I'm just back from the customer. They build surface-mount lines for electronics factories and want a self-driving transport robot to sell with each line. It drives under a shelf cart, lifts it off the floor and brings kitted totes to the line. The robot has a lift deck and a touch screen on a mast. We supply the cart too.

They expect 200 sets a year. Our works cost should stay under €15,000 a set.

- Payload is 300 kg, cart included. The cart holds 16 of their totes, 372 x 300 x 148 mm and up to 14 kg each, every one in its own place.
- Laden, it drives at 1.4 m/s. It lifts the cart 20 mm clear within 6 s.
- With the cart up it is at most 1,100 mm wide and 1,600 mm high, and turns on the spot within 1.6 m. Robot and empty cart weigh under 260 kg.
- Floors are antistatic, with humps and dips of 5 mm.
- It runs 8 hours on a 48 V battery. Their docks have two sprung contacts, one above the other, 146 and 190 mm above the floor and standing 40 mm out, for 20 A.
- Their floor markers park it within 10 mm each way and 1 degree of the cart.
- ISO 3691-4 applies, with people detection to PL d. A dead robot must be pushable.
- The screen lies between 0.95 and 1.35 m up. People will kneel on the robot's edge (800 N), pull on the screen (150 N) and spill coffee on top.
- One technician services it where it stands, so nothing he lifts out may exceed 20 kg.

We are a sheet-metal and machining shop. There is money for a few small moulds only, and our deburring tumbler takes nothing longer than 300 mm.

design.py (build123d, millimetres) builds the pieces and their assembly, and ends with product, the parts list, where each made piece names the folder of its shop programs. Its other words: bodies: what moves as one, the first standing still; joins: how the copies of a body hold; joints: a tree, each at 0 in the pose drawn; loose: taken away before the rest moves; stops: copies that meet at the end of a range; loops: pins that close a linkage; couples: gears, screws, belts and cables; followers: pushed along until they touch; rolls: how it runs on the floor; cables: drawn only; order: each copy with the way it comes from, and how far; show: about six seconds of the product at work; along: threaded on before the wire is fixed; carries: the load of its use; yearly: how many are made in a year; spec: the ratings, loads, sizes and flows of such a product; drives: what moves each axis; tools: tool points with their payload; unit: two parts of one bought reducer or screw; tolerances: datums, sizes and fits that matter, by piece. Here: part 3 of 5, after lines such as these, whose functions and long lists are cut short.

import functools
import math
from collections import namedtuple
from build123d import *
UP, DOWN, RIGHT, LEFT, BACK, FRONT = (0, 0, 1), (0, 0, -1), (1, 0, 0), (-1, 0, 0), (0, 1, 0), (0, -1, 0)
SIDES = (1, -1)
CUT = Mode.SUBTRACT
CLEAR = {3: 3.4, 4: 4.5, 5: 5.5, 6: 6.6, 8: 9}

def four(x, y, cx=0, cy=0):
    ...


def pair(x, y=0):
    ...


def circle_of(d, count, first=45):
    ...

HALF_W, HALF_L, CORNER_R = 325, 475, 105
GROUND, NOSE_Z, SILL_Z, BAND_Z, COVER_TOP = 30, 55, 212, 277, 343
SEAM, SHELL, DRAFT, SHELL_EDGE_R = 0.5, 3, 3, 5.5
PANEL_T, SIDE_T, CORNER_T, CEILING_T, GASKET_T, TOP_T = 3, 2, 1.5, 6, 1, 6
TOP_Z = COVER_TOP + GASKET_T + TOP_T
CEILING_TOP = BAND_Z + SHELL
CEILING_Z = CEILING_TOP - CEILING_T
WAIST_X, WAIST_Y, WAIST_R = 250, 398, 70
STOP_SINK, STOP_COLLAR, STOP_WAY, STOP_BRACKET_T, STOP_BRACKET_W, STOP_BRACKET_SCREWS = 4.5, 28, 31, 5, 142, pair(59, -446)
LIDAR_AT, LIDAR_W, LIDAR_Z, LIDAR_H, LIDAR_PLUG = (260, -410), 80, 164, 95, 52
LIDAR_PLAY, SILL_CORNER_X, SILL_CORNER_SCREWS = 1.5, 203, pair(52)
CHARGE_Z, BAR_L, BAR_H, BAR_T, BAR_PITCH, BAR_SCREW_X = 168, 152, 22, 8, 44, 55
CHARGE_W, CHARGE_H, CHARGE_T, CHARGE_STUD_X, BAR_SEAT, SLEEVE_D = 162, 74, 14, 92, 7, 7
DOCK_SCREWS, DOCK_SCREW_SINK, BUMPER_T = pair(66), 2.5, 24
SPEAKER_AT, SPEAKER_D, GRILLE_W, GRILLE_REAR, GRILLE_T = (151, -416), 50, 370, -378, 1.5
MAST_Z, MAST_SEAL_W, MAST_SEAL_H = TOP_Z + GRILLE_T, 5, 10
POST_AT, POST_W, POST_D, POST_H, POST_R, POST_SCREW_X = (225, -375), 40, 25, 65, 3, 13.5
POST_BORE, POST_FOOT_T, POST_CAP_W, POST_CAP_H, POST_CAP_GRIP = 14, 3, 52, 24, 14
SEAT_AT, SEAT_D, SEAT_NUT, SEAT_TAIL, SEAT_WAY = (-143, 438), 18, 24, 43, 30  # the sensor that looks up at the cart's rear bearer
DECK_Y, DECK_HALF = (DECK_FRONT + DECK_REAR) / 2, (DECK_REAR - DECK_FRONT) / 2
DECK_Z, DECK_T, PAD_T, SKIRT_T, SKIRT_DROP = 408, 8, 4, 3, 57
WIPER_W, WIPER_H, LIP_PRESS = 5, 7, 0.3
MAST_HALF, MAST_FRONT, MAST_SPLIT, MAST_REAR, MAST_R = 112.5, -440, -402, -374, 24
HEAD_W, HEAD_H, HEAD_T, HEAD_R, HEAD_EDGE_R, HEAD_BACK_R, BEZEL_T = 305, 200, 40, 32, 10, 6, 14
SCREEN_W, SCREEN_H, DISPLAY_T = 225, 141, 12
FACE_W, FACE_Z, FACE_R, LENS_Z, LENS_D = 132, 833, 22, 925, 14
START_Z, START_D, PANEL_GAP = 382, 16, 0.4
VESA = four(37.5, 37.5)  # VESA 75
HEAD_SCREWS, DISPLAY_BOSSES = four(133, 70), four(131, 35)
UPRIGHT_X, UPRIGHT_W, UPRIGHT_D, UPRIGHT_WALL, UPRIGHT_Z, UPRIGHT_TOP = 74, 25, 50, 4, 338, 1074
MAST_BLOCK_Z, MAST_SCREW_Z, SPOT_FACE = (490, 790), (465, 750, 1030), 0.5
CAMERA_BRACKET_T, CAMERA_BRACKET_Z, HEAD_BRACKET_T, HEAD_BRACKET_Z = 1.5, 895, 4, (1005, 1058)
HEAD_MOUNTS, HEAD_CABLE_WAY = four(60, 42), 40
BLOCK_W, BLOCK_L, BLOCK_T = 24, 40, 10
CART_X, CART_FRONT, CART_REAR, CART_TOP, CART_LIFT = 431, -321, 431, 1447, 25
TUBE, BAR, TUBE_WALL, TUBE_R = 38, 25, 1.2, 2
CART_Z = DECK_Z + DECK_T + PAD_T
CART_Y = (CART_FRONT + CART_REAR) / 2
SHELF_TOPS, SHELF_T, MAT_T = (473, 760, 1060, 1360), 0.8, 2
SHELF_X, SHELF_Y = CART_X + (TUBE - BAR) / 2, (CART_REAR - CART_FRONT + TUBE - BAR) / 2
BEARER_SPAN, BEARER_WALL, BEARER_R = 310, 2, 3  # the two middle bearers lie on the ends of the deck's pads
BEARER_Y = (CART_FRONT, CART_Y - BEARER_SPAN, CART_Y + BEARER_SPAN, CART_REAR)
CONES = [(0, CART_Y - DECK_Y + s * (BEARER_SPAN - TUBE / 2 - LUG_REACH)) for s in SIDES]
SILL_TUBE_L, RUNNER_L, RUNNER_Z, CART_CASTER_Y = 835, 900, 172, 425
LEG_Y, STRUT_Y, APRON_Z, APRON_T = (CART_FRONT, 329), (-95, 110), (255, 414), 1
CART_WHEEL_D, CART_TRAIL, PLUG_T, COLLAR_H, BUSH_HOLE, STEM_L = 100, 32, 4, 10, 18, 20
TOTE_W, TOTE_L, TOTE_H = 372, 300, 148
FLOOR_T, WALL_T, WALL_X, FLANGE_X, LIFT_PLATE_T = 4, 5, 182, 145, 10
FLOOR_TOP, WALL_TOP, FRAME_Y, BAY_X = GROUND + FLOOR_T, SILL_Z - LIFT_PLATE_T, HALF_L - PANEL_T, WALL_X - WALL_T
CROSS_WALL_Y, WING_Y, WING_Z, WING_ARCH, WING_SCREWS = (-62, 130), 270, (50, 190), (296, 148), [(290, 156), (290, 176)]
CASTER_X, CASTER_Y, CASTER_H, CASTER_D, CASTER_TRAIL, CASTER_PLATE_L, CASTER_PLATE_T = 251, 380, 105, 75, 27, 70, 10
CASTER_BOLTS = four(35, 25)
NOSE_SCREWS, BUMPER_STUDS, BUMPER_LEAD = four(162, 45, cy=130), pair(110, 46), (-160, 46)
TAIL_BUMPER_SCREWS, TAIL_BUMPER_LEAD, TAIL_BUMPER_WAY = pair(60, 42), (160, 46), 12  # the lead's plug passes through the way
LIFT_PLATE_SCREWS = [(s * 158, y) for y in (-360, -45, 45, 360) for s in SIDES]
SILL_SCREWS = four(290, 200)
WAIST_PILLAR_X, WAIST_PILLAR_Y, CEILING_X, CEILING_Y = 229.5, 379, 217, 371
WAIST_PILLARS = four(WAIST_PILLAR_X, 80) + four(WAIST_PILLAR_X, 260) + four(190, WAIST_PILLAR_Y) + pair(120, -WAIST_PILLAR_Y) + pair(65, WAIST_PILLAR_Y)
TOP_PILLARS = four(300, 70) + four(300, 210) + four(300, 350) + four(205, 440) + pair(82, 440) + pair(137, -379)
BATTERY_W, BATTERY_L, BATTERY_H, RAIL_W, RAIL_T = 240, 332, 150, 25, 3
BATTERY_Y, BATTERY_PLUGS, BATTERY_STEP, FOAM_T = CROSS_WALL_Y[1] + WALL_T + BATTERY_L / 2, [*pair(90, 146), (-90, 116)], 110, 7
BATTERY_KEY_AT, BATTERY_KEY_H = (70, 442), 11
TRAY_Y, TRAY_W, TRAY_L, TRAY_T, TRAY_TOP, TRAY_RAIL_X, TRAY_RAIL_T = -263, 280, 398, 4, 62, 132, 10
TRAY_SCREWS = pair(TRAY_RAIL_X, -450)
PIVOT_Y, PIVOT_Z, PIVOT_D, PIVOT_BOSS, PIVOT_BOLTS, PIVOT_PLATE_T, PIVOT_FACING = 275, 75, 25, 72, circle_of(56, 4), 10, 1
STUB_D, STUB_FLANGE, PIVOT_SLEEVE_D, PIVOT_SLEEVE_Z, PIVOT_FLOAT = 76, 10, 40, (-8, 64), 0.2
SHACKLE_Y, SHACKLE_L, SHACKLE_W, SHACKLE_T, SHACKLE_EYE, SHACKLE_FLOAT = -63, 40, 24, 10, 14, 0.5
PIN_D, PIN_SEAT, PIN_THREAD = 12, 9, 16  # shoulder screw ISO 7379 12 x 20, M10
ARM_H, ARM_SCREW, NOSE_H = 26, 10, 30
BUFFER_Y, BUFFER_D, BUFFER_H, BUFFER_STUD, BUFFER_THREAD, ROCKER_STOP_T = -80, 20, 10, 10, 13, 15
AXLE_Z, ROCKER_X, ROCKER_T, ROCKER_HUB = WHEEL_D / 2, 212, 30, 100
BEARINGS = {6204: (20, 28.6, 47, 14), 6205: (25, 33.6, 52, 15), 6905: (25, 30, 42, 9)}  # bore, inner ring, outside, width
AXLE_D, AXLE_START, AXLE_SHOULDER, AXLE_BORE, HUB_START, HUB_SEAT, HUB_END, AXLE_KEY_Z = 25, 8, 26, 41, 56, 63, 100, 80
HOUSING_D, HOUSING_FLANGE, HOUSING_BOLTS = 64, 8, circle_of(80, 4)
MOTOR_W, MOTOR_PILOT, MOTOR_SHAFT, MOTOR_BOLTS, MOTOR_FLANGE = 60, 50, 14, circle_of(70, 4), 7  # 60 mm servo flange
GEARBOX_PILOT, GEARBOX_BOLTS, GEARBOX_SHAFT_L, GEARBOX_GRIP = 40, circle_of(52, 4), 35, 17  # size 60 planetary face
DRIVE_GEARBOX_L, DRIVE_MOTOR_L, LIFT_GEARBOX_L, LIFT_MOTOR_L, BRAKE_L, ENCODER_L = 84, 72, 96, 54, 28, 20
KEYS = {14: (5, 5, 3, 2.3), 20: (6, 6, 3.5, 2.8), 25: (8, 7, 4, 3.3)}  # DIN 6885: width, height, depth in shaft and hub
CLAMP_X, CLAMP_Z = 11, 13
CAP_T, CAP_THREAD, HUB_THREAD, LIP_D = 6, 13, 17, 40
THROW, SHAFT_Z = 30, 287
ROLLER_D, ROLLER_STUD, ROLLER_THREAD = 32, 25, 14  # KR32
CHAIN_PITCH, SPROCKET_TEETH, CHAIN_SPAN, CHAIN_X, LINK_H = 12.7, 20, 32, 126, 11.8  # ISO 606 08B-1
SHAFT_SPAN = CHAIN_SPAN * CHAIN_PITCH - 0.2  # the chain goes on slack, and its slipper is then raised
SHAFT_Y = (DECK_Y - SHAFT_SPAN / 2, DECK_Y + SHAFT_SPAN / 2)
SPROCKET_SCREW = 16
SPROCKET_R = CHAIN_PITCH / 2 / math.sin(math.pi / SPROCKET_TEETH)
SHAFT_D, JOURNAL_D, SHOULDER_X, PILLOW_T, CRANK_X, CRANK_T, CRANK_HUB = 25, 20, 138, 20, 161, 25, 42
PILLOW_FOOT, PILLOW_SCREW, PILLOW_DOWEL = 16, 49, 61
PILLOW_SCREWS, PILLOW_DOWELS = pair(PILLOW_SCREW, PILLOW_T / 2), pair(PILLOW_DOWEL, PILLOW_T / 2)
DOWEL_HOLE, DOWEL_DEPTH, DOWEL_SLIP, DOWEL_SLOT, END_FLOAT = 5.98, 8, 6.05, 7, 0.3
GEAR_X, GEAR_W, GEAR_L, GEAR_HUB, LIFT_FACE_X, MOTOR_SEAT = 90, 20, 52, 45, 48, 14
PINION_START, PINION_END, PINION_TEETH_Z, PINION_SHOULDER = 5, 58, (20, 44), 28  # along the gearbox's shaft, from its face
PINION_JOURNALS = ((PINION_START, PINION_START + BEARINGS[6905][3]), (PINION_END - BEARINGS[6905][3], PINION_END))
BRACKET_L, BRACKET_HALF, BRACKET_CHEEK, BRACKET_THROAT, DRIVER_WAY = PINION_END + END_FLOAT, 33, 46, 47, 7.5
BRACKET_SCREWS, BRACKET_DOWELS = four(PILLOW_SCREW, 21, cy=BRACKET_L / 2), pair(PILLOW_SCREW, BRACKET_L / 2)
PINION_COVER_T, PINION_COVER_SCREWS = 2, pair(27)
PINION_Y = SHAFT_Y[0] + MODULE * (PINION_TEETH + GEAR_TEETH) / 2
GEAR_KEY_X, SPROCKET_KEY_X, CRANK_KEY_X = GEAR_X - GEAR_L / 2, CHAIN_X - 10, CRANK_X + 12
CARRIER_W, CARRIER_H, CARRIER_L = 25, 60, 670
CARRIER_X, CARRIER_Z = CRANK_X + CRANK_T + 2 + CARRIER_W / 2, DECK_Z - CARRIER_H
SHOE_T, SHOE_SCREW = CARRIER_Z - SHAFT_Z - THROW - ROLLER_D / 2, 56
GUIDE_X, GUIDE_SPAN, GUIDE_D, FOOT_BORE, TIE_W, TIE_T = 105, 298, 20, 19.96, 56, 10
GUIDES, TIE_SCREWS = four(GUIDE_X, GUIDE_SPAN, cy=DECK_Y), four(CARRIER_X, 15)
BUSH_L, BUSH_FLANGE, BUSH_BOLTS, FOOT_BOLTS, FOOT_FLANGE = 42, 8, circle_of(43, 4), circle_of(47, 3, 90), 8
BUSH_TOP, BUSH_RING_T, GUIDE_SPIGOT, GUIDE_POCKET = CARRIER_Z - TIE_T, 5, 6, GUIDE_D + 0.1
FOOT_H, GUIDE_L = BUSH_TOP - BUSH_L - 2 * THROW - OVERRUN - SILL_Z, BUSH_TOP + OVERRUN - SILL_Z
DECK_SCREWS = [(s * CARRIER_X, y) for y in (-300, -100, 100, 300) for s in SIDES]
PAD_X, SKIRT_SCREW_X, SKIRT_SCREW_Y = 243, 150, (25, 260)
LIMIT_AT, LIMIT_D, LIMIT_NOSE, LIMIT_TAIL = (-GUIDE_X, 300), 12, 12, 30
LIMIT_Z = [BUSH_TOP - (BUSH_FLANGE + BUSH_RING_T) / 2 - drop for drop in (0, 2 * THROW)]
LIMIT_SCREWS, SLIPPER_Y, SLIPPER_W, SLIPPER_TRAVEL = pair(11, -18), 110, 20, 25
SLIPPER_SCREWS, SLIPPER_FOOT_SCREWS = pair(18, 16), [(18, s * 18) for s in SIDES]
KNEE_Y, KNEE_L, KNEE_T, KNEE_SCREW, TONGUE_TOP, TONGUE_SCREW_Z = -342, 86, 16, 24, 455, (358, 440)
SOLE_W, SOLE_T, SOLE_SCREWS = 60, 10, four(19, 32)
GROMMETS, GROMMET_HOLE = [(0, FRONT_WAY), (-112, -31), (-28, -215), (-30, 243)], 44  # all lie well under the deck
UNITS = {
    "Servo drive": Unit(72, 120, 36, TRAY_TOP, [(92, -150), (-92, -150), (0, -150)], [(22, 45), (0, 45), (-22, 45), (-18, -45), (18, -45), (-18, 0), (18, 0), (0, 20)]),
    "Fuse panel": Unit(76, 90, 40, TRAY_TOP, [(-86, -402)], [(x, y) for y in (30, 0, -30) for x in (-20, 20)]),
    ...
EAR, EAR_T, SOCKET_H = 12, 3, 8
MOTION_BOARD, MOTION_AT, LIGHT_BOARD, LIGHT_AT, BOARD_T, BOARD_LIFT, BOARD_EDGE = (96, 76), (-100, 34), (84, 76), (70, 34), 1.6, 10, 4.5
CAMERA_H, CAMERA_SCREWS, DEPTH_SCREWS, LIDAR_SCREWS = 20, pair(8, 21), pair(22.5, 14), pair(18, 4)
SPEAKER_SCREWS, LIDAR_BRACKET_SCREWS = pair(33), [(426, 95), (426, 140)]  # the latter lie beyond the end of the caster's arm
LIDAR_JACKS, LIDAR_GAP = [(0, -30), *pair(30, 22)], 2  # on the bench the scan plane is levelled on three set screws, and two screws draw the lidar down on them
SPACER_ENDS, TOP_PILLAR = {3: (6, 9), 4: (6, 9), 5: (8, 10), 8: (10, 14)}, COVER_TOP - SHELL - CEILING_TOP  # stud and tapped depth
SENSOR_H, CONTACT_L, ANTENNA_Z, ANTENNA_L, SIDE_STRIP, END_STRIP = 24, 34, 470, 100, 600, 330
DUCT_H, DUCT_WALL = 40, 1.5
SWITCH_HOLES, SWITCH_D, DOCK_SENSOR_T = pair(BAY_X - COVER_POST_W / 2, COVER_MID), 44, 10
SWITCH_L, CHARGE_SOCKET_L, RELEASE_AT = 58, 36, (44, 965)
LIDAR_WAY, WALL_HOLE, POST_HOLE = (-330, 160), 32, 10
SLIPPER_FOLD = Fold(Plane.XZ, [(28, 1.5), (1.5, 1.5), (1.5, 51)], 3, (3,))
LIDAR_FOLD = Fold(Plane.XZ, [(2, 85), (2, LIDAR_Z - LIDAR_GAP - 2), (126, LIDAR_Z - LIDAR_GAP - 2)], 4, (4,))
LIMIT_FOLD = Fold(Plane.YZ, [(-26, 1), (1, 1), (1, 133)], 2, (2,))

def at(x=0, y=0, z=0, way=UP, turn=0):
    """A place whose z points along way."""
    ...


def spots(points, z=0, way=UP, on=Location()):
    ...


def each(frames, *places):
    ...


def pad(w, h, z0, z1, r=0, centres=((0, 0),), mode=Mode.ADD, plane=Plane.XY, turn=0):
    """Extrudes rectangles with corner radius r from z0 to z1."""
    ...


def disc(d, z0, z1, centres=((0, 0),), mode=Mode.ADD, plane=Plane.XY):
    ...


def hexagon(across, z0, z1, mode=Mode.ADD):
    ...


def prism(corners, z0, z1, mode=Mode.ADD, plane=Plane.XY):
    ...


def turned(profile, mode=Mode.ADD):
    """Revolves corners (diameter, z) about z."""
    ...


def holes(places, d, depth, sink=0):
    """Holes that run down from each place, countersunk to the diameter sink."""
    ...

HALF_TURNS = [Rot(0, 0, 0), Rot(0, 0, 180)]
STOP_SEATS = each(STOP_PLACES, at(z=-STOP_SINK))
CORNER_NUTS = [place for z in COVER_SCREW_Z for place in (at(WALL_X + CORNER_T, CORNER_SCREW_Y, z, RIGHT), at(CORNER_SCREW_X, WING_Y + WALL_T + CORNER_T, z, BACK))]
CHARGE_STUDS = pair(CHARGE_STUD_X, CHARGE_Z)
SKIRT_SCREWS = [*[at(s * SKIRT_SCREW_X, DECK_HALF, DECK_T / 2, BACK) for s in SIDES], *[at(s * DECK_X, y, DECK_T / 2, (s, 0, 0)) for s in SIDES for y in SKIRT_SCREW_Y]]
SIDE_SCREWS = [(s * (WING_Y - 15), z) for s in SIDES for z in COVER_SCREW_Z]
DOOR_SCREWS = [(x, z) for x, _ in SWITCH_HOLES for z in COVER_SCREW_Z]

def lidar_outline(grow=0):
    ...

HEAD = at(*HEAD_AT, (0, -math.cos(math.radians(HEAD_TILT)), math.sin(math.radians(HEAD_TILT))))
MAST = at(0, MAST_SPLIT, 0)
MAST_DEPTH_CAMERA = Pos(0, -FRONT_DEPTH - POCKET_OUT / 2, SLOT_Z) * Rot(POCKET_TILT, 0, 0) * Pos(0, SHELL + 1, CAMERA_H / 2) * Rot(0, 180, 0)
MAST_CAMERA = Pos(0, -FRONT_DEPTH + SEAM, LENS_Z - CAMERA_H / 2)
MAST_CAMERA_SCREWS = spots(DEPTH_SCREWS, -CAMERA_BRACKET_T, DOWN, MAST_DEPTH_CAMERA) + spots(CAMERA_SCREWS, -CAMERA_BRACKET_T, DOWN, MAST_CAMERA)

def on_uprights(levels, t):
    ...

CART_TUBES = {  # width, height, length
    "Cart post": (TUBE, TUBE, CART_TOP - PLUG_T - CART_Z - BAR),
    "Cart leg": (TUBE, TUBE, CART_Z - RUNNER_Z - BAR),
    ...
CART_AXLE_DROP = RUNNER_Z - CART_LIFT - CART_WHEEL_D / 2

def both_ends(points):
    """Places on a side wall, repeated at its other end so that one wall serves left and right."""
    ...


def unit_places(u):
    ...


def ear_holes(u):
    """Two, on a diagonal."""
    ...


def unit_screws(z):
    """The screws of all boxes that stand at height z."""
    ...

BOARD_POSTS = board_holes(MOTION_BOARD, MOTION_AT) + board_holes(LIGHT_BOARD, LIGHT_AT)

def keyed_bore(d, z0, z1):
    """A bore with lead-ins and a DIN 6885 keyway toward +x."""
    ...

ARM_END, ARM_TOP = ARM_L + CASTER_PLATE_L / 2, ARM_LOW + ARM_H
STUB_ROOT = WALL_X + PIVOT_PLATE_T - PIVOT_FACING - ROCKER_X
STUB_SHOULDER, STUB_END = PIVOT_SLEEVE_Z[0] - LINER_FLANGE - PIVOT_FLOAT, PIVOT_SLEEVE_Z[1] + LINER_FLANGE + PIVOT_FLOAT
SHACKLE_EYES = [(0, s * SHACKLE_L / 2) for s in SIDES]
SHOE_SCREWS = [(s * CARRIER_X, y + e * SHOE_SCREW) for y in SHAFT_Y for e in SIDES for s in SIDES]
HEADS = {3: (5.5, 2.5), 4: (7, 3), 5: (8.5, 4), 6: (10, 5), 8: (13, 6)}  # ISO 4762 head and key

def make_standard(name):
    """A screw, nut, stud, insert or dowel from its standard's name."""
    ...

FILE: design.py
def make_shackle_bush():
    with BuildPart() as p:
        disc(SHACKLE_EYE + 0.04, 0, SHACKLE_T)
        chamfer(p.edges().filter_by(GeomType.CIRCLE), 0.4)
        disc(PIN_D, 0, SHACKLE_T, mode=CUT)
    return p.part


def make_shackle_pin():
    shank, head = PIN_D - 0.04, SHACKLE_T + 2 * SHACKLE_FLOAT
    with BuildPart() as p:
        turned([(0, -PIN_SEAT - PIN_THREAD), (10, -PIN_SEAT - PIN_THREAD), (10, -PIN_SEAT), (shank, -PIN_SEAT), (shank, head), (18, head), (18, head + 8), (0, head + 8)])
        hexagon(6, head + 3, head + 8, CUT)
    return p.part


def make_spacer(d, length, stud=True, across=None):
    """Hexagon spacer, tapped above; below it has a stud, or is tapped too."""
    stud_l, depth = SPACER_ENDS[d]
    with BuildPart() as p:
        hexagon(across or HEADS[d][0], 0, length)
        holes([at(z=length)], d, depth)
        if stud:
            disc(d, -stud_l, 0)
        else:
            holes([at(way=DOWN)], d, depth)
    return p.part


def make_terminal_sleeve():
    with BuildPart() as p:
        disc(SLEEVE_D, 0, BAR_SEAT)
        disc(5.3, 0, BAR_SEAT, mode=CUT)
    return p.part


def make_buffer():
    with BuildPart() as p:
        turned([(0, -BUFFER_STUD), (6, -BUFFER_STUD), (6, 0), (BUFFER_D, 0), (BUFFER_D, BUFFER_H, 1), (0, BUFFER_H)])
    return p.part


def make_grommet(hole, wall):
    with BuildPart() as p:
        turned([(hole - 4, -wall - 4), (hole - 2, -wall - 4), (hole + 1, -wall - 0.2), (hole - 0.2, -wall - 0.2), (hole - 0.2, 0), (hole + 5, 0), (hole + 5, 2), (hole - 4, 2, 1.5)])
    return p.part


def make_gearbox_case(length):
    with BuildPart() as p:
        disc(MOTOR_W, -length, 0)
        disc(GEARBOX_PILOT - 0.03, 0, 3)
        pad(MOTOR_W, MOTOR_W, -length, 20 - length, 4)
        turned([(0, 3), (17.1, 3), (17.1, -13.9), (40.1, -13.9), (40.1, 4 - length), (MOTOR_PILOT, 4 - length), (MOTOR_PILOT, -length), (0, -length)], CUT)
        holes([at(CLAMP_X, MOTOR_W / 2, CLAMP_Z - length, BACK)], 10, MOTOR_W / 2)
        holes(spots(GEARBOX_BOLTS), 5, 12)
        holes(spots(MOTOR_BOLTS, -length, DOWN), 5, 12)
    return p.part


def make_gearbox_output():
    width, height, depth, _ = KEYS[MOTOR_SHAFT]
    with BuildPart() as p:
        turned([(0, -30), (40, -30), (40, -14), (17, -14), (17, PINION_START), (MOTOR_SHAFT, PINION_START), (MOTOR_SHAFT, GEARBOX_SHAFT_L - 0.5), (MOTOR_SHAFT - 1, GEARBOX_SHAFT_L), (0, GEARBOX_SHAFT_L)])
        pad(width, 24, 0, MOTOR_SHAFT / 2 - depth + height, width / 2, [(0, 21)], plane=Plane.YZ)
        holes([at(z=GEARBOX_SHAFT_L)], 5, 12.5)  # DIN 332 DR
    return p.part


def make_gearbox_input(length):
    with BuildPart() as p:
        turned([(0, -30.2), (12, -30.2), (12, 34 - length), (35, 34 - length), (35, 6 - length), (MOTOR_SHAFT, 6 - length), (MOTOR_SHAFT, 31 - length), (0, 31 - length)])
        pad(20, 1.5, 6 - length, 31 - length, 0, [(10, 0)], CUT)  # clamp hub
        holes([at(CLAMP_X, 20, CLAMP_Z - length, BACK)], 7.5, 16)
        holes([at(CLAMP_X, 4, CLAMP_Z - length, BACK)], CLEAR[4], 4)
        holes([at(CLAMP_X, 0, CLAMP_Z - length, BACK)], 4, 20)
    return p.part


def motor_section(z0, z1):
    """The motor's square body, relieved at the corners for its screws."""
    pad(MOTOR_W, MOTOR_W, z0, z1)
    pad(22, 22, z0, z1, 0, circle_of(80, 4), CUT, turn=45)


def plug(z):
    pad(12, 16, z - 7, z + 7, 2, [(MOTOR_W / 2 + 4, 0)])


def make_motor_stator(length):
    with BuildPart() as p:
        motor_section(-length, -MOTOR_FLANGE)
        pad(MOTOR_W, MOTOR_W, -MOTOR_FLANGE, 0, 4)
        disc(MOTOR_PILOT - 0.03, 0, 3)
        plug(12 - length)
        disc(MOTOR_SHAFT + 0.1, -length, 3, mode=CUT)
        disc(33, 9.9 - length, -11.9, mode=CUT)
        holes(spots(MOTOR_BOLTS), CLEAR[5], MOTOR_FLANGE)
    return p.part


def make_motor_rotor(length):
    with BuildPart() as p:
        disc(MOTOR_SHAFT, -length - BRAKE_L - 10, 30)
        disc(32, 10 - length, -12)  # magnets
        disc(44, -length - 10, -length - 6)  # brake disc
        disc(34, -length - BRAKE_L - 10, -length - BRAKE_L - 8)  # code disc
    return p.part


def make_motor_brake():
    with BuildPart() as p:
        motor_section(-BRAKE_L, 0)
        plug(-BRAKE_L / 2)
        disc(MOTOR_SHAFT + 2, -BRAKE_L, 0, mode=CUT)
        disc(46, -10.3, -5.7, mode=CUT)
    return p.part


def make_motor_encoder():
    with BuildPart() as p:
        motor_section(-ENCODER_L, 0)
        plug(-ENCODER_L / 2)
        disc(40, -13, 0, mode=CUT)
    return p.part


def make_caster_top():
    with BuildPart() as p:
        pad(92, 70, -4, 0, 8)
        turned([(0, -4), (60, -4), (60, -13), (20, -13), (20, -21), (30, -21), (30, -24), (0, -24)])
        holes(spots(CASTER_BOLTS), CLEAR[8], 4)
    return p.part


CASTER_DROP = CASTER_H - CASTER_D / 2


def make_caster_fork():
    with BuildPart() as p:
        disc(62, -20.9, -13.1)
        prism([(-21, -15), (21, -15), (CASTER_TRAIL + 18, -CASTER_DROP - 13, 11), (CASTER_TRAIL - 12, -CASTER_DROP - 13, 11), (-21, -32)], -22, 22, plane=Plane.YZ)
        pad(36, 200, -100, -20.9, mode=CUT)
        disc(20.1, -21, -13, mode=CUT)
        disc(10, -25, 25, [(CASTER_TRAIL, -CASTER_DROP)], plane=Plane.YZ)
    return p.part


def make_sprocket():
    with BuildPart() as p:
        with BuildSketch():
            Circle(SPROCKET_R + 2.3)
            with PolarLocations(SPROCKET_R, SPROCKET_TEETH):
                Circle(4.3, mode=CUT)
                Polygon((-2, -3.8), (5, -7.6), (5, 7.6), (-2, 3.8), align=None, mode=CUT)
        extrude(amount=3.6, both=True)
        disc(GEAR_HUB, -24.4, 0)
        keyed_bore(SHAFT_D, -24.4, 3.6)
        holes([at(-GEAR_HUB / 2, 0, -SPROCKET_SCREW, LEFT)], 6, GEAR_HUB / 2)
    return p.part


def make_chain():
    rollers = [(k * CHAIN_PITCH, s * SPROCKET_R) for k in range(1 - CHAIN_SPAN // 2, CHAIN_SPAN // 2) for s in SIDES]
    rollers += [(s * (x + SHAFT_SPAN / 2), y) for x, y in circle_of(2 * SPROCKET_R, SPROCKET_TEETH, -90)[:SPROCKET_TEETH // 2 + 1] for s in SIDES]
    with BuildPart() as p:
        for z in (-7, 3.9):
            for across, mode in ((2 * SPROCKET_R + LINK_H, Mode.ADD), (2 * SPROCKET_R - LINK_H, CUT)):
                pad(SHAFT_SPAN + across, across, z, z + 3.1, across, mode=mode)
        disc(8.5, -3.9, 3.9, rollers)
    return p.part


def make_roller_stud():
    with BuildPart() as p:
        turned([(0, -ROLLER_STUD), (12, -ROLLER_STUD), (12, 0), (22, 0), (22, 2), (16, 2), (16, 13.2), (22, 13.2), (22, 15.2), (0, 15.2)])
        hexagon(6, 10, 16, CUT)
    return p.part


def make_roller_ring():
    with BuildPart() as p:
        turned([(22.4, 0.6), (ROLLER_D, 0.6), (ROLLER_D, 14.6), (22.4, 14.6), (22.4, 13.1), (16.06, 13.1), (16.06, 2.1), (22.4, 2.1)])
    return p.part


def make_guide_bush():
    with BuildPart() as p:
        turned([(GUIDE_D + 0.04, 0), (54, 0), (54, -BUSH_FLANGE), (32, -BUSH_FLANGE), (32, -BUSH_L), (GUIDE_D + 0.04, -BUSH_L)])
        holes(spots(BUSH_BOLTS), CLEAR[5], BUSH_FLANGE)
    return p.part


def make_limit_sensor(d=LIMIT_D, across=17, tail=LIMIT_TAIL):
    with BuildPart() as p:
        disc(d, -LIMIT_NOSE, tail)
        hexagon(across, 0, 4)
    return p.part


def make_ring_nut(d, across, height=4):
    with BuildPart() as p:
        hexagon(across, 0, height)
        disc(d, 0, height, mode=CUT)
    return p.part


def make_battery():
    with BuildPart() as p:
        pad(BATTERY_W, BATTERY_L, 0, BATTERY_H, 6)
        pad(110, 80, 50, 120, 0, [(0, BATTERY_L / 2)], CUT)  # room for a hand round the handle
        disc(12, -55, 55, [(BATTERY_L / 2 - 7, 85)], plane=Plane.YZ)
        pad(WALL_T + 4, BATTERY_L, 0, BATTERY_KEY_H, 0, [(BATTERY_KEY_AT[0], 0)], CUT)
        pad(120, 140, BATTERY_STEP, BATTERY_H, 6, pair(BATTERY_W / 2, BATTERY_L / 2), CUT)
        pad(30, 18, BATTERY_STEP, BATTERY_STEP + SOCKET_H, 2, BATTERY_PLUGS)  # power, data and charge sockets, just behind the door
    return p.part


def make_unit(name):
    """An electrical box with two mounting ears and keyed sockets on top."""
    u = UNITS[name]
    with BuildPart() as p:
        pad(u.w, u.l + 2 * EAR, 0, EAR_T, 3)
        pad(u.w, u.l, 0, u.h, 20 if name == "Contactor" else 3)
        if name == "Computer":
            pad(5, 60, u.h - 8, u.h, 0, [(10 * k, 0) for k in range(-6, 7)], CUT)
        pad(14, 11, u.h, u.h + SOCKET_H, 0, u.sockets)
        holes(ear_holes(u), CLEAR[4], EAR_T)
    return p.part


def make_lidar():
    body = SILL_Z + SHELL - LIDAR_Z
    with BuildPart() as p:
        prism(lidar_outline(), 0, body)
        turned([(0, body), (70, body), (70, body + 8), (60, body + 8), (66, LIDAR_H - 10), (69, LIDAR_H - 10), (69, LIDAR_H, 3), (0, LIDAR_H)])
        disc(14, -LIDAR_PLUG, 0, pair(11, 14), plane=Plane.XZ)
        holes(spots(LIDAR_SCREWS, 0, DOWN), 4, 8)
    return p.part


def make_depth_camera():
    with BuildPart() as p:
        pad(90, CAMERA_H, -25, 0, 8, [(0, CAMERA_H / 2)], plane=Plane.XZ)
        holes([at(x, 0, CAMERA_H / 2, FRONT) for x in (-30, -12, 20, 32)], 8, 0.6)
        holes(spots(DEPTH_SCREWS, 0, DOWN), 3, 7)
    return p.part


def make_colour_camera():
    with BuildPart() as p:
        pad(26, 18, 0, CAMERA_H, 2, [(0, 17)])
        disc(LENS_D, -8, 0, [(0, CAMERA_H / 2)], plane=Plane.XZ)
        holes([at(0, 0, CAMERA_H / 2, FRONT)], 6, 2, 9)
        holes(spots(CAMERA_SCREWS, 0, DOWN), 3, 7)
    return p.part

def make_cart_sensor():
    """Its beam meets the lowest rail of a parked cart and the front bearer of a seated one, and passes under a cart that stands on the front cone's tip."""
    with BuildPart() as p:
        pad(POST_W, POST_D, 0, SENSOR_H, POST_R)
        holes([at(s * 5, POST_D / 2, SENSOR_H / 2, BACK) for s in SIDES], 7, 0.6)  # lenses
        holes(spots(pair(POST_SCREW_X), SENSOR_H), CLEAR[4], SENSOR_H)
    return p.part


def make_display():
    with BuildPart() as p:
        pad(SCREEN_W + 16, SCREEN_H + 14, -SHELL - DISPLAY_T, -SHELL, 3)
        pad(SCREEN_W, SCREEN_H, -SHELL, -1, 2.5)
        pad(30, 12, -SHELL - DISPLAY_T - 8, -SHELL, 1)
        holes(spots(VESA, -SHELL - DISPLAY_T, DOWN), 4, 8)
    return p.part


def make_stop_button():
    collar = STOP_SINK + 4
    with BuildPart() as p:
        turned([(0, -14), (22, -14), (22, 0), (STOP_COLLAR, 0), (STOP_COLLAR, collar), (20, collar), (20, collar + 4), (32, collar + 4), (32, collar + 13, 6), (0, collar + 13)])
    return p.part


def make_charge_socket():
    with BuildPart() as p:
        turned([(0, -CHARGE_SOCKET_L), (20, -CHARGE_SOCKET_L), (20, -14), (22, -14), (22, 0), (32, 0), (32, 3), (28, 3), (28, 12, 2), (0, 12)])
    return p.part


def make_rotary_switch():
    with BuildPart() as p:
        turned([(0, -14), (22, -14), (22, 0), (SWITCH_D, 0), (SWITCH_D - 2, 3), (0, 3)])
        pad(9, 36, 3, 16, 4)
    return p.part


def make_contact_block(w=30, length=CONTACT_L):
    with BuildPart() as p:
        pad(w, w, -length, 0, 3)
        holes([at()], 22, 14)
    return p.part


def make_push_button():
    with BuildPart() as p:
        turned([(0, -22), (START_D, -22), (START_D, 0), (19, 0), (18, 1.5), (13, 1.5), (13, 1), (0, 1)])
    return p.part


def make_bumper(tail=False):
    """The one at the tail has threads in place of studs, so that nothing stands out behind the battery door."""
    with BuildPart() as p:
        prism([(-WALL_X + SEAM, GROUND), (WALL_X - SEAM, GROUND), (WALL_X - SEAM, NOSE_Z - SEAM, 6), (-WALL_X + SEAM, NOSE_Z - SEAM, 6)], 0, BUMPER_T)
        fillet(p.edges().group_by(Axis.Z)[-1], 5)
        if tail:
            holes(spots(TAIL_BUMPER_SCREWS, 0, DOWN), 4, 8)
        else:
            disc(4, -11, 0, BUMPER_STUDS)
    return p.part


def make_dock_sensor():
    with BuildPart() as p:
        pad(144, 20, -DOCK_SENSOR_T, 0, 4)
        holes(spots(DOCK_SCREWS), 4, DOCK_SENSOR_T)
    return p.part


def make_speaker():
    rim = COVER_TOP + LIP_PRESS - CEILING_TOP
    with BuildPart() as p:
        pad(78, 16, 0, EAR_T, 8)
        turned([(0, 0), (SPEAKER_D, 0), (SPEAKER_D, rim), (SPEAKER_D - 6, rim), (14, rim - 8), (0, rim - 6)])
        holes(spots(SPEAKER_SCREWS, EAR_T), CLEAR[3], EAR_T)
    return p.part


def make_duct(width, length):
    with BuildPart() as p:
        pad(width, length, 0, DUCT_H)
        pad(width - 2 * DUCT_WALL, length, DUCT_WALL, DUCT_H - DUCT_WALL, mode=CUT)
    return p.part


def make_strip(length, width, height):
    with BuildPart() as p:
        pad(length, width, 0, height, 1)
    return p.part


# ---------------------------------------------------------------- where the copies stand

NOSE = at(0, -FRAME_Y, 0, FRONT)
TAIL = HALF_TURNS[1] * NOSE
CHARGER = NOSE * Pos(0, CHARGE_Z, PANEL_T - CHARGE_T)
CORNERS = [turn * flip for turn in HALF_TURNS for flip in (Location(), Pos(0, 0, GROUND + SILL_Z - SEAM) * Rot(0, 180, 0))]
DECK = at(0, DECK_Y, DECK_Z)
LIDARS = [turn * at(*LIDAR_AT, LIDAR_Z, turn=45) for turn in HALF_TURNS]
END_CAMERAS = [turn * at(0, -HALF_L + 6, CEILING_TOP) for turn in HALF_TURNS]
SIDE_CAMERAS = [turn * at(HALF_W - 5, 0, CEILING_TOP, turn=90) for turn in HALF_TURNS]
BASE_CAMERA_SCREWS = [place for cameras, pattern in ((END_CAMERAS, DEPTH_SCREWS), (SIDE_CAMERAS, CAMERA_SCREWS)) for on in cameras for place in spots(pattern, -CEILING_T, DOWN, on)]
POST_FEET = spots(pair(*POST_AT), TOP_Z)
SENSOR_POSTS = each(POST_FEET, at(z=POST_FOOT_T))
POST_CAPS = each(SENSOR_POSTS, at(z=POST_H + SENSOR_H))
SEAT_SENSOR = at(*SEAT_AT, TOP_Z - TOP_T, DOWN)
MAST_BLOCKS = [at(s * UPRIGHT_X, MAST_FRONT + SHELL, z, BACK) for s in SIDES for z in MAST_BLOCK_Z]
CART_CORNERS = four(CART_X, CART_REAR - CART_Y, cy=CART_Y)
CART_CASTERS = [at(x, y, RUNNER_Z, turn=180 * (y < 0)) for x, y in four(CART_X, CART_CASTER_Y, cy=CART_Y)]
SILLS = spots(pair(CART_X, CART_REAR + TUBE / 2 - SILL_TUBE_L), CART_Z + BAR / 2, BACK)
RUNNERS = spots(pair(CART_X, CART_Y - RUNNER_L / 2), RUNNER_Z + BAR / 2, BACK)
STRUTS = [at(s * SHELF_X, y, RUNNER_Z + BAR) for s in SIDES for y in STRUT_Y]
SHELF_RAILS = [z - BAR / 2 for z in SHELF_TOPS]
TOTES = [(1, 1), (-1, 1), (1, 2), (-1, 2), (1, 3)]  # side, shelf
MODULES = [at(s * ROCKER_X, 0, AXLE_Z, (s, 0, 0)) for s in SIDES]
PIVOTS = [at(s * ROCKER_X, end * PIVOT_Y, PIVOT_Z, (s, 0, 0)) for s in SIDES for end in SIDES]  # left rocker, left beam, right rocker, right beam
SHACKLE_X = ROCKER_X + ROCKER_T + SHACKLE_FLOAT + SHACKLE_T / 2
SHACKLES = [at(s * (SHACKLE_X - SHACKLE_T / 2), SHACKLE_Y, AXLE_Z, (s, 0, 0)) for s in SIDES]
HUB_CAPS = each(MODULES, at(z=HUB_END)) + each(PIVOTS, at(z=STUB_END))
DRIVE_MOTORS = each(MODULES, at(z=-DRIVE_GEARBOX_L))
CASTERS = [at(s * CASTER_X, end * CASTER_Y, CASTER_H) for s in SIDES for end in SIDES]
SHAFTS = [at(0, y, SHAFT_Z, RIGHT, 90) for y in SHAFT_Y]
SHAFT_ENDS = each(SHAFTS, at(), at(way=DOWN))
ROLLERS = each(SHAFT_ENDS, at(THROW, 0, CRANK_X + CRANK_T))
BEARING_BLOCKS = [at(0, y) * turn * at(-SHOULDER_X - PILLOW_T, 0, SHAFT_Z, RIGHT) for y in SHAFT_Y for turn in HALF_TURNS[::-1]]
LIFT_GEARBOX = at(LIFT_FACE_X, PINION_Y, SHAFT_Z, RIGHT)
LIFT_MOTOR = LIFT_GEARBOX * at(z=-LIFT_GEARBOX_L)
LIMIT_BRACKET = at(*LIMIT_AT, SILL_Z)
LIMIT_SENSORS = [at(*LIMIT_AT, z, FRONT) for z in LIMIT_Z]
CHARGE_SOCKET, SWITCH = spots(SWITCH_HOLES, on=TAIL)
RELEASE = at(RELEASE_AT[0], MAST_REAR - SPOT_FACE, RELEASE_AT[1], BACK)
START = at(0, MAST_FRONT, START_Z, FRONT)
DISPLAY_BACK = -SHELL - DISPLAY_T
END_CAPS = spots(GUIDES, SILL_Z + GUIDE_L)
SLIPPER, SLIPPER_BRACKET = at(CHAIN_X, SLIPPER_Y, SILL_Z, RIGHT), at(CHAIN_X + SLIPPER_W / 2, SLIPPER_Y, SILL_Z)
TIES = [at(0, y, BUSH_TOP) for x, y in GUIDES[::2]]
SOLES = spots(pair(UPRIGHT_X, KNEE_Y), SILL_Z)


def key_at(d, z):
    return at(d / 2 - KEYS[d][2], 0, z, RIGHT)


def on_feet(on_blocks, on_bracket, height):
    feet = [*[(block, on_blocks) for block in BEARING_BLOCKS], (LIFT_GEARBOX, on_bracket)]
    return [foot * at(x, SILL_Z - SHAFT_Z + height, z, BACK) for foot, points in feet for x, z in points]


# Every screw, set screw and roller stud of the drives, the lift and the frame is set with medium thread lock; those that touch ABS or PC go in dry
FASTENERS = {
    "Caster screw with thread lock": ("ISO4762 M8x12", each(CASTERS, *spots(CASTER_BOLTS, -4, DOWN))),
    "Arm screw": ("ISO4762 M8x35", [at(s * (ROCKER_X + ROCKER_T / 2), end * CASTER_Y + k * ARM_SCREW, PIVOT_Z + ARM_TOP) for s in SIDES for end in SIDES for k in SIDES]),
    "Stub screw": ("ISO4762 M8x20", each(PIVOTS, *spots(PIVOT_BOLTS, STUB_ROOT + STUB_FLANGE))),
    "Sleeve screw": ("ISO4762 M6x20", each(PIVOTS, *spots(PIVOT_BOLTS, ROCKER_T + HOUSING_FLANGE))),
    "End cap screw": ("ISO10642 M6x16", each(END_CAPS, at(z=CAP_T))),
    "Drive gearbox screw": ("ISO4762 M5x25", each(MODULES, *spots(GEARBOX_BOLTS, GEARBOX_GRIP))),
    "Drive motor screw": ("ISO4762 M5x16", each(DRIVE_MOTORS, *spots(MOTOR_BOLTS, -MOTOR_FLANGE, DOWN))),
    "Clamp screw": ("ISO4762 M4x12", each([*DRIVE_MOTORS, LIFT_MOTOR], at(CLAMP_X, 4, CLAMP_Z, BACK))),
    "Housing screw": ("ISO4762 M6x20", each(MODULES, *spots(HOUSING_BOLTS, ROCKER_T + HOUSING_FLANGE))),
    "Hub screw": ("ISO10642 M8x20", each(HUB_CAPS, at(z=CAP_T))),
    "Wing screw": ("ISO4762 M5x12", each(HALF_TURNS, *[Pos(WALL_X + PIVOT_PLATE_T + WALL_T) * place for place in both_ends(WING_SCREWS)])),
    "Drawer screw": ("ISO4762 M5x12", spots(TRAY_SCREWS, TRAY_TOP)),
    "Tray screw with thread lock": ("ISO7380 M4x8", unit_screws(TRAY_TOP)),
    "Lidar screw": ("ISO7380 M4x12", each(LIDARS, *spots(LIDAR_SCREWS, -LIDAR_GAP - LIDAR_FOLD.t, DOWN))),
    "Levelling screw": ("ISO4026 M4x6", each(LIDARS, *spots(LIDAR_JACKS, -6, DOWN))),
    "Lidar bracket screw with thread lock": ("ISO7380 M5x10", each(HALF_TURNS, *[at(WALL_X + LIDAR_FOLD.t, -y, z, RIGHT) for y, z in LIDAR_BRACKET_SCREWS])),
    "Sill corner screw": ("ISO7380 M4x10", each(LIDARS, *spots(SILL_CORNER_SCREWS, SILL_Z + SHELL - LIDAR_Z))),
    "Corner nut": ("CLINCH M4", each(CORNERS, *CORNER_NUTS)),
    "Corner screw": ("ISO7380 M4x10", each(each(CORNERS, *CORNER_NUTS), at(z=-CORNER_T - WALL_T, way=DOWN))),
    "Nose screw with thread lock": ("ISO10642 M4x8", spots(NOSE_SCREWS, PANEL_T, on=NOSE)),
    "Bumper nut": ("ISO10511 M4", spots(BUMPER_STUDS, -WALL_T, DOWN, NOSE)),
    "Tail bumper screw with thread lock": ("ISO10642 M4x8", spots(TAIL_BUMPER_SCREWS, 0, DOWN, TAIL)),
    "Charging stud": ("STUD M4x20", spots(CHARGE_STUDS, PANEL_T, DOWN, NOSE)),
    "Charging nut": ("ISO10511 M4", spots(pair(CHARGE_STUD_X), 0, DOWN, CHARGER)),
    "Terminal screw": ("ISO7380 M5x12", spots(four(BAR_SCREW_X, BAR_PITCH / 2), 0, DOWN, CHARGER)),
    "Dock sensor screw": ("ISO7380 M4x20", spots(DOCK_SCREWS, CHARGE_T - DOCK_SCREW_SINK, on=CHARGER)),
    "Lift plate screw": ("ISO4762 M5x16", spots(LIFT_PLATE_SCREWS, SILL_Z)),
    "Pillow screw": ("ISO4762 M6x25", on_feet(PILLOW_SCREWS, BRACKET_SCREWS, PILLOW_FOOT)),
    "Pillow dowel": ("ISO2338 6x24", on_feet(PILLOW_DOWELS, BRACKET_DOWELS, -DOWEL_DEPTH)),
    "Crank set screw": ("ISO4026 M6x10", each(SHAFT_ENDS, at(-JOURNAL_D / 2 - 10, 0, CRANK_X + CRANK_T / 2, LEFT))),
    "Sprocket set screw": ("ISO4026 M6x10", each(SHAFTS, at(-SHAFT_D / 2 - 10, 0, CHAIN_X - SPROCKET_SCREW, LEFT))),
    "Gear set screw": ("ISO4026 M6x10", [SHAFTS[0] * at(-SHAFT_D / 2 - 10, 0, GEAR_X - (GEAR_W + GEAR_L) / 2, LEFT)]),
    "Lift gearbox screw": ("ISO4762 M5x25", spots(GEARBOX_BOLTS, MOTOR_SEAT, on=LIFT_GEARBOX)),
    "Pinion cover screw with thread lock": ("ISO7380 M4x10", spots(PINION_COVER_SCREWS, BRACKET_L + PINION_COVER_T, on=LIFT_GEARBOX)),
    "Lift motor screw": ("ISO4762 M5x16", spots(MOTOR_BOLTS, -MOTOR_FLANGE, DOWN, LIFT_MOTOR)),
    "Slipper screw": ("ISO7380 M5x20", spots(SLIPPER_SCREWS, SLIPPER_W / 2 + SLIPPER_FOLD.t, on=SLIPPER)),
    "Slipper bracket screw": ("ISO4762 M5x12", spots(SLIPPER_FOOT_SCREWS, SLIPPER_FOLD.t, on=SLIPPER_BRACKET)),
    "Guide foot screw": ("ISO4762 M6x16", each(spots(GUIDES, SILL_Z), *spots(FOOT_BOLTS, FOOT_FLANGE))),
    "Bush screw": ("ISO4762 M5x25", each(spots(GUIDES, BUSH_TOP), *spots(BUSH_BOLTS, TIE_T))),
    "Tie screw": ("ISO4762 M6x20", each(TIES, *spots(TIE_SCREWS, 0, DOWN))),
    "Shoe screw": ("ISO4762 M6x25", spots(SHOE_SCREWS, CARRIER_Z - SHOE_T, DOWN)),
    "Deck screw": ("ISO10642 M6x20", spots(DECK_SCREWS, DECK_T, on=DECK)),
    "Cone screw": ("ISO4762 M8x16", spots(CONES, 0, DOWN, DECK)),
    "Skirt screw with thread lock": ("ISO10642 M4x10", each(each([DECK], *HALF_TURNS), *SKIRT_SCREWS)),
    "Limit bracket screw with thread lock": ("ISO7380 M4x10", spots(LIMIT_SCREWS, LIMIT_FOLD.t, on=LIMIT_BRACKET)),
    "Controller screw with thread lock": ("ISO7380 M4x10", unit_screws(SILL_Z)),
    "Board screw": ("ISO7380 M3x8", spots(BOARD_POSTS, SILL_Z + BOARD_LIFT + BOARD_T)),
    "Knee screw": ("ISO10642 M8x25", each(SOLES, *[at(0, s * KNEE_SCREW, 0, DOWN) for s in SIDES])),
    "Sole screw": ("ISO4762 M6x20", each(SOLES, *spots(SOLE_SCREWS, SOLE_T))),
    "Upright screw": ("ISO10642 M5x16", [at(s * UPRIGHT_X, MAST_SPLIT + UPRIGHT_D / 2, z, BACK) for s in SIDES for z in TONGUE_SCREW_Z]),
    "Sill screw": ("ISO7380 M4x10", spots(SILL_SCREWS, SILL_Z + SHELL)),
    "Ceiling screw": ("ISO7380 M8x16", spots(WAIST_PILLARS, CEILING_TOP)),
    "Base camera screw": ("ISO7380 M3x12", BASE_CAMERA_SCREWS),
    "Speaker screw": ("ISO7380 M3x8", each(spots(pair(*SPEAKER_AT), CEILING_TOP), *spots(SPEAKER_SCREWS, EAR_T))),
    "Pillar screw with thread lock": ("ISO10642 M5x12", spots(TOP_PILLARS, CEILING_Z, DOWN)),
    "Stop bracket screw with thread lock": ("ISO10642 M5x12", each(HALF_TURNS, *spots(STOP_BRACKET_SCREWS, CEILING_Z, DOWN))),
    "Top screw": ("ISO10642 M5x16", spots(TOP_PILLARS, TOP_Z)),
    "Post screw": ("ISO7380 M4x16", each(POST_FEET, *spots(pair(POST_SCREW_X), -TOP_T, DOWN))),
    "Sensor screw": ("ISO4762 M4x45", each(POST_CAPS, *spots(pair(POST_SCREW_X), POST_CAP_GRIP))),
    "Block insert": ("INSERT M4x6", each(MAST_BLOCKS, at(z=BLOCK_T))),
    "Block screw": ("ISO7380 M4x10", each(MAST_BLOCKS, at(z=BLOCK_T + UPRIGHT_WALL))),
    "Mast camera screw": ("ISO7380 M3x6", each([MAST], *MAST_CAMERA_SCREWS)),
    "Mast screw": ("ISO7380 M4x8", [at(s * UPRIGHT_X, MAST_REAR - SPOT_FACE, z, BACK) for s in SIDES for z in MAST_SCREW_Z]),
    "Camera bracket screw with thread lock": ("ISO7380 M4x8", each([MAST], *on_uprights([CAMERA_BRACKET_Z], CAMERA_BRACKET_T))),
    "Head bracket screw with thread lock": ("ISO7380 M4x8", each([MAST], *on_uprights(HEAD_BRACKET_Z, HEAD_BRACKET_T))),
    "Head mount screw": ("ISO7380 M4x8", spots(HEAD_MOUNTS, SHELL - HEAD_T, on=HEAD)),
    "Bezel insert": ("INSERT M4x6", spots(HEAD_SCREWS, -BEZEL_T, DOWN, HEAD) + spots(DISPLAY_BOSSES, DISPLAY_BACK, DOWN, HEAD)),
    "Display screw": ("ISO7380 M4x8", spots(VESA + DISPLAY_BOSSES, DISPLAY_BACK - 2, DOWN, HEAD)),
    "Head screw": ("ISO7380 M4x10", spots(HEAD_SCREWS, -BEZEL_T - SHELL, DOWN, HEAD)),
    "Cover screw with thread lock": ("ISO7380 M5x8", each(HALF_TURNS, *[at(HALF_W, y, z, RIGHT) for y, z in SIDE_SCREWS]) + spots(DOOR_SCREWS, PANEL_T, on=TAIL)),
}

PLACES = {
    **{name: places for name, (_, places) in FASTENERS.items()},
    **{name: unit_places(u) for name, u in UNITS.items()},
    "Floor plate": [at(z=GROUND)],
    "Side wall": each(HALF_TURNS, at(WALL_X)),
    "Cross wall": [at(0, y + WALL_T, 0, FRONT) for y in CROSS_WALL_Y],
    "Nose wall": [NOSE * at(z=-WALL_T)],
    "Pivot plate": each(HALF_TURNS, *[Pos(WALL_X) * place for place in both_ends([(PIVOT_Y, PIVOT_Z)])]),
    "Rocker stop": each(each([at(0, BUFFER_Y)], *HALF_TURNS), at(WALL_X, way=FRONT)),
    "Wing": HALF_TURNS,
    "Mirrored wing": HALF_TURNS,
    "Caster plate": [place * HALF_TURNS[k // 2] for k, place in enumerate(CASTERS)],
    "Cover post": [at(0, FRAME_Y, 0, FRONT), TAIL * at(z=-WALL_T)],
    "Tray rail": spots(pair(TRAY_RAIL_X, TRAY_Y), FLOOR_TOP, RIGHT),
    "Battery key": [at(*BATTERY_KEY_AT, FLOOR_TOP, RIGHT)],
    "Battery rail": each(each([at(0, BATTERY_Y)], *HALF_TURNS), at(-BATTERY_W / 2 - RAIL_T - 1, 0, FLOOR_TOP, FRONT)),
    "Battery": [at(0, BATTERY_Y, FLOOR_TOP + RAIL_T)],
    "Battery pad": spots(pair(95, 92), -FOAM_T, on=TAIL),
    "Caster top": CASTERS,
    "Caster fork": CASTERS,
    "Caster wheel": each(CASTERS, at(0, CASTER_TRAIL, -CASTER_DROP, RIGHT)),
    "Pivot stub": PIVOTS,
    "Pivot sleeve": PIVOTS,
    "Pivot bush": each(PIVOTS, at(z=PIVOT_SLEEVE_Z[0], way=DOWN), at(z=PIVOT_SLEEVE_Z[1])),
    "End cap": END_CAPS,
    "Rocker": [PIVOTS[0]],
    "Mirrored rocker": [PIVOTS[2]],
    "Caster beam": [HALF_TURNS[1] * at(x, PIVOT_Y, PIVOT_Z, RIGHT) for x in (-ROCKER_X - ROCKER_T, ROCKER_X)],
    "Shackle": SHACKLES,
    "Shackle bush": each(SHACKLES, *spots(SHACKLE_EYES)),
    "Shackle pin": [at(s * (ROCKER_X + ROCKER_T), SHACKLE_Y, z, (s, 0, 0)) for s in SIDES for z in (AXLE_Z + SHACKLE_L / 2, AXLE_Z - SHACKLE_L / 2)],
    "Drive gearbox case": MODULES,
    "Drive gearbox output": MODULES,
    "Drive gearbox input": MODULES,
    "Drive motor stator": DRIVE_MOTORS,
    "Drive motor rotor": DRIVE_MOTORS,
    "Drive brake": each(DRIVE_MOTORS, at(z=-DRIVE_MOTOR_L)),
    "Drive encoder": each(DRIVE_MOTORS, at(z=-DRIVE_MOTOR_L - BRAKE_L)),
    "Axle housing": MODULES,
    "Axle bearing inner": each(MODULES, at(z=AXLE_SHOULDER), at(z=AXLE_SHOULDER + BEARINGS[6205][3])),
    "Axle bearing outer": each(MODULES, at(z=AXLE_SHOULDER), at(z=AXLE_SHOULDER + BEARINGS[6205][3])),
    "Axle": MODULES,
    "Hub spacer": MODULES,
    "Wheel hub": MODULES,
    "Tyre": MODULES,
    "Hub cap": HUB_CAPS,
    "Wheel key": each(MODULES, key_at(AXLE_D, AXLE_KEY_Z)),
    "Buffer": [at(s * (ROCKER_X + ROCKER_T / 2), BUFFER_Y, AXLE_Z + way * (SHACKLE_L + NOSE_H) / 2, (0, 0, way)) for s in SIDES for way in SIDES],
    "Electronics tray": [at(0, TRAY_Y, TRAY_TOP - TRAY_T)],
    "Wall grommet": each(HALF_TURNS, at(WALL_X, *LIDAR_WAY, RIGHT)),
    "Post grommet": each(POST_FEET, at(z=-TOP_T, way=DOWN)),
    "Lidar bracket": each(HALF_TURNS, at(WALL_X)),
    "Lidar": LIDARS,
    "Sill spacer": each(LIDARS, *spots(SILL_CORNER_SCREWS, -LIDAR_GAP)),
    "Sill corner": each(HALF_TURNS, at(z=SILL_Z)),
    "Bumper": [NOSE],
    "Tail bumper": [TAIL * at(z=PANEL_T)],
    "Main switch": [SWITCH],
    "Main switch body": [SWITCH * at(z=-WALL_T)],
    "Charge socket": [CHARGE_SOCKET],
    "Charge socket nut": [CHARGE_SOCKET * at(z=-WALL_T, way=DOWN)],
    "Brake release button": [RELEASE],
    "Brake release button nut": [RELEASE * at(z=SPOT_FACE - SHELL, way=DOWN)],
    "Dock sensor": [CHARGER],
    "Lift plate": [at(z=WALL_TOP)],
    "Plate grommet": spots(GROMMETS, SILL_Z),
    "Bearing block": BEARING_BLOCKS,
    "Lift bearing inner": each(SHAFT_ENDS, at(z=SHOULDER_X)),
    "Lift bearing outer": each(SHAFT_ENDS, at(z=SHOULDER_X)),
    "Gear shaft": SHAFTS[:1],
    "Lift shaft": SHAFTS[1:],
    "Crank": each(SHAFT_ENDS, at(z=CRANK_X)),
    "Crank key": each(SHAFT_ENDS, key_at(JOURNAL_D, CRANK_KEY_X)),
    "Roller stud": ROLLERS,
    "Roller ring": ROLLERS,
    "Sprocket": each(SHAFTS, at(z=CHAIN_X)),
    "Shaft key": each(SHAFTS, key_at(SHAFT_D, SPROCKET_KEY_X)),
    "Gear key": [SHAFTS[0] * key_at(SHAFT_D, GEAR_KEY_X)],
    "Chain": [at(CHAIN_X, DECK_Y, SHAFT_Z, RIGHT)],
    "Chain slipper": [SLIPPER],
    "Slipper bracket": [SLIPPER_BRACKET],
    "Lift gear": [SHAFTS[0] * at(z=GEAR_X, way=DOWN)],
    "Lift pinion": [LIFT_GEARBOX],
    **{f"Pinion bearing {ring}": [LIFT_GEARBOX * at(z=z) for z, _ in PINION_JOURNALS] for ring in ("inner", "outer")},
    "Pinion cover": [LIFT_GEARBOX * at(z=BRACKET_L)],
    "Motor bracket": [LIFT_GEARBOX],
    "Lift gearbox case": [LIFT_GEARBOX],
    "Lift gearbox output": [LIFT_GEARBOX],
    "Lift gearbox input": [LIFT_GEARBOX],
    "Lift motor stator": [LIFT_MOTOR],
    "Lift motor rotor": [LIFT_MOTOR],
    "Lift brake": [LIFT_MOTOR * at(z=-LIFT_MOTOR_L)],
    "Lift encoder": [LIFT_MOTOR * at(z=-LIFT_MOTOR_L - BRAKE_L)],
    "Guide foot": spots(GUIDES, SILL_Z),
    "Guide post": spots(GUIDES, SILL_Z),
    "Guide bush": spots(GUIDES, BUSH_TOP),
    "Bush ring": spots(GUIDES, BUSH_TOP - BUSH_FLANGE),
    "Carrier rail": spots(pair(CARRIER_X, DECK_Y + CARRIER_L / 2), CARRIER_Z + CARRIER_H / 2, FRONT),
    "Carrier tie": TIES,
    "Lift shoe": [at(s * CARRIER_X, y, CARRIER_Z - SHOE_T) for y in SHAFT_Y for s in SIDES],
    "Limit bracket": [LIMIT_BRACKET],
    "Limit sensor": LIMIT_SENSORS,
    "Limit sensor nut": each(LIMIT_SENSORS, at(z=-LIMIT_FOLD.t, way=DOWN)),
    "Board spacer": spots(BOARD_POSTS, SILL_Z),
    "Motion board": [at(*MOTION_AT, SILL_Z + BOARD_LIFT)],
    "Light board": [at(*LIGHT_AT, SILL_Z + BOARD_LIFT)],
    "Side LED strip": each(HALF_TURNS, at(WAIST_X - 9, 0, SILL_Z, turn=90)),
    "End LED strip": each(HALF_TURNS, at(0, 8 - WAIST_Y, SILL_Z)),
    "Waist pillar": [at(x, y, SILL_Z, turn=30 * (abs(x) == WAIST_PILLAR_X)) for x, y in WAIST_PILLARS],
    "Top pillar": spots(TOP_PILLARS, CEILING_TOP),
    "Depth camera": [*END_CAMERAS, MAST * MAST_DEPTH_CAMERA],
    "Colour camera": [*SIDE_CAMERAS, MAST * MAST_CAMERA],
    "Speaker": spots(pair(*SPEAKER_AT), CEILING_TOP),
    "Stop bracket": HALF_TURNS,
    "Emergency stop button": STOP_SEATS,
    "Stop contact block": each(STOP_SEATS, at(z=-STOP_BRACKET_T)),
    "Cart sensor": each(SENSOR_POSTS, at(z=POST_H)),
    "Seat sensor": [SEAT_SENSOR],
    "Seat sensor nut": [SEAT_SENSOR * at(z=-TOP_T, way=DOWN)],
    "Start button": [START],
    "Start button nut": [START * at(z=-SHELL, way=DOWN)],
    "Antenna": spots(pair(36, MAST_FRONT + SHELL), ANTENNA_Z, BACK),
    "Mast duct": [at(0, MAST_FRONT + SHELL, 665, BACK)],
    "Plate duct": [at(-10, -110, SILL_Z)],
    "Display": [HEAD],
    "Corner panel": CORNERS,
    "Nose panel": [NOSE],
    "Battery door": [TAIL],
    "Side cover": each(HALF_TURNS, at(HALF_W)),
    "Light band": [at(z=SILL_Z)],
    "Waist ceiling": [at(z=CEILING_Z)],
    "Upper cover": [at(z=BAND_Z)],
    "Seam gasket": [at(z=COVER_TOP)],
    "Top plate": [at(z=TOP_Z - TOP_T)],
    "Speaker grille": [at(z=TOP_Z)],
    "Deck wiper": [at(0, DECK_Y, TOP_Z)],
    "Mast seal": [at(0, MAST_SPLIT, MAST_Z)],
    "Post foot": POST_FEET,
    "Post cap": each(POST_CAPS, at(y=POST_D / 2, way=FRONT)),
    "Sensor post": SENSOR_POSTS,
    "Charging block": [CHARGER],
    "Charging bar": spots([(0, s * BAR_PITCH / 2) for s in SIDES], BAR_SEAT, on=CHARGER),

    "Terminal sleeve": spots(four(BAR_SCREW_X, BAR_PITCH / 2), on=CHARGER),
    "Deck": [DECK],
    "Deck skirt": each([DECK], *HALF_TURNS),
    "Deck pad": spots(pair(PAD_X), DECK_T, on=DECK),
    "Deck cone": spots(CONES, DECK_T, on=DECK),
    "Mast sole": SOLES,
    "Mast knee": spots(pair(UPRIGHT_X), 0, RIGHT),
    "Mast upright": spots(pair(UPRIGHT_X, MAST_SPLIT), UPRIGHT_Z),
    "Mast front shell": [MAST],
    "Mast rear shell": [MAST],
    "Mast block": MAST_BLOCKS,
    "Camera bracket": [MAST],
    "Head bracket": [MAST],
    "Camera panel": [MAST],
    "Head bezel": [HEAD],
    "Head back": [HEAD],
    "Display bracket": [HEAD * Pos(0, 0, -SHELL - DISPLAY_T - 2)],
    "Cart post": spots(CART_CORNERS, CART_Z + BAR),
    "Cart leg": [at(s * CART_X, y, RUNNER_Z + BAR) for s in SIDES for y in LEG_Y],
    "Cart strut": STRUTS,
    "Cart sill": SILLS,
    "Cart runner": RUNNERS,
    "Cart bearer": [at(TUBE / 2 - CART_X, y, CART_Z + BAR / 2, RIGHT) for y in BEARER_Y],
    "Cart lug": [at(x, DECK_Y + y, CART_Z + BEARER_R, turn=180 * (y > 0)) for x, y in CONES],
    "Cart cross rail": [at(TUBE / 2 - CART_X, CART_Y - s * SHELF_Y, z, RIGHT) for z in (*SHELF_RAILS, CART_TOP - 19) for s in SIDES],
    "Cart side rail": [at(s * SHELF_X, CART_FRONT + TUBE / 2, z, BACK) for z in SHELF_RAILS for s in SIDES],
    "Cart long divider": [at(0, CART_Y - SHELF_Y + BAR / 2, z, BACK) for z in SHELF_RAILS],
    "Cart short divider": [at(s * BAR / 2, CART_Y, z, (s, 0, 0)) for z in SHELF_RAILS for s in SIDES],
    "Cart apron": [at(s * (CART_X + TUBE / 2), sum(LEG_Y) / 2, sum(APRON_Z) / 2, (s, 0, 0), 90 - 90 * s) for s in SIDES],
    "Shelf sheet": [at(0, CART_Y, z - BAR - SHELF_T) for z in SHELF_TOPS],
    "Shelf mat": [at(x, y, z - BAR) for z in SHELF_TOPS for x, y in four(SHELF_X / 2, SHELF_Y / 2, cy=CART_Y)],
    "Tube plug": each(SILLS, at(way=DOWN), at(z=SILL_TUBE_L)) + each(RUNNERS, at(way=DOWN), at(z=RUNNER_L)),
    "Strut plug": each(STRUTS, at(z=CART_TUBES["Cart strut"][2])),
    "Post plug": spots(CART_CORNERS, CART_TOP - PLUG_T),
    "Caster bush": CART_CASTERS,
    "Cart caster stem": CART_CASTERS,
    "Cart caster fork": CART_CASTERS,
    "Cart caster wheel": each(CART_CASTERS, at(0, CART_TRAIL, -CART_AXLE_DROP, RIGHT)),
    "Tote": [at(s * (TOTE_W / 2 + 16), CART_FRONT + 20 + TOTE_L / 2, SHELF_TOPS[k] - BAR + MAT_T) for s, k in TOTES],
}


def fasteners(name):
    return each(PLACES[name], make_standard(FASTENERS[name][0]))
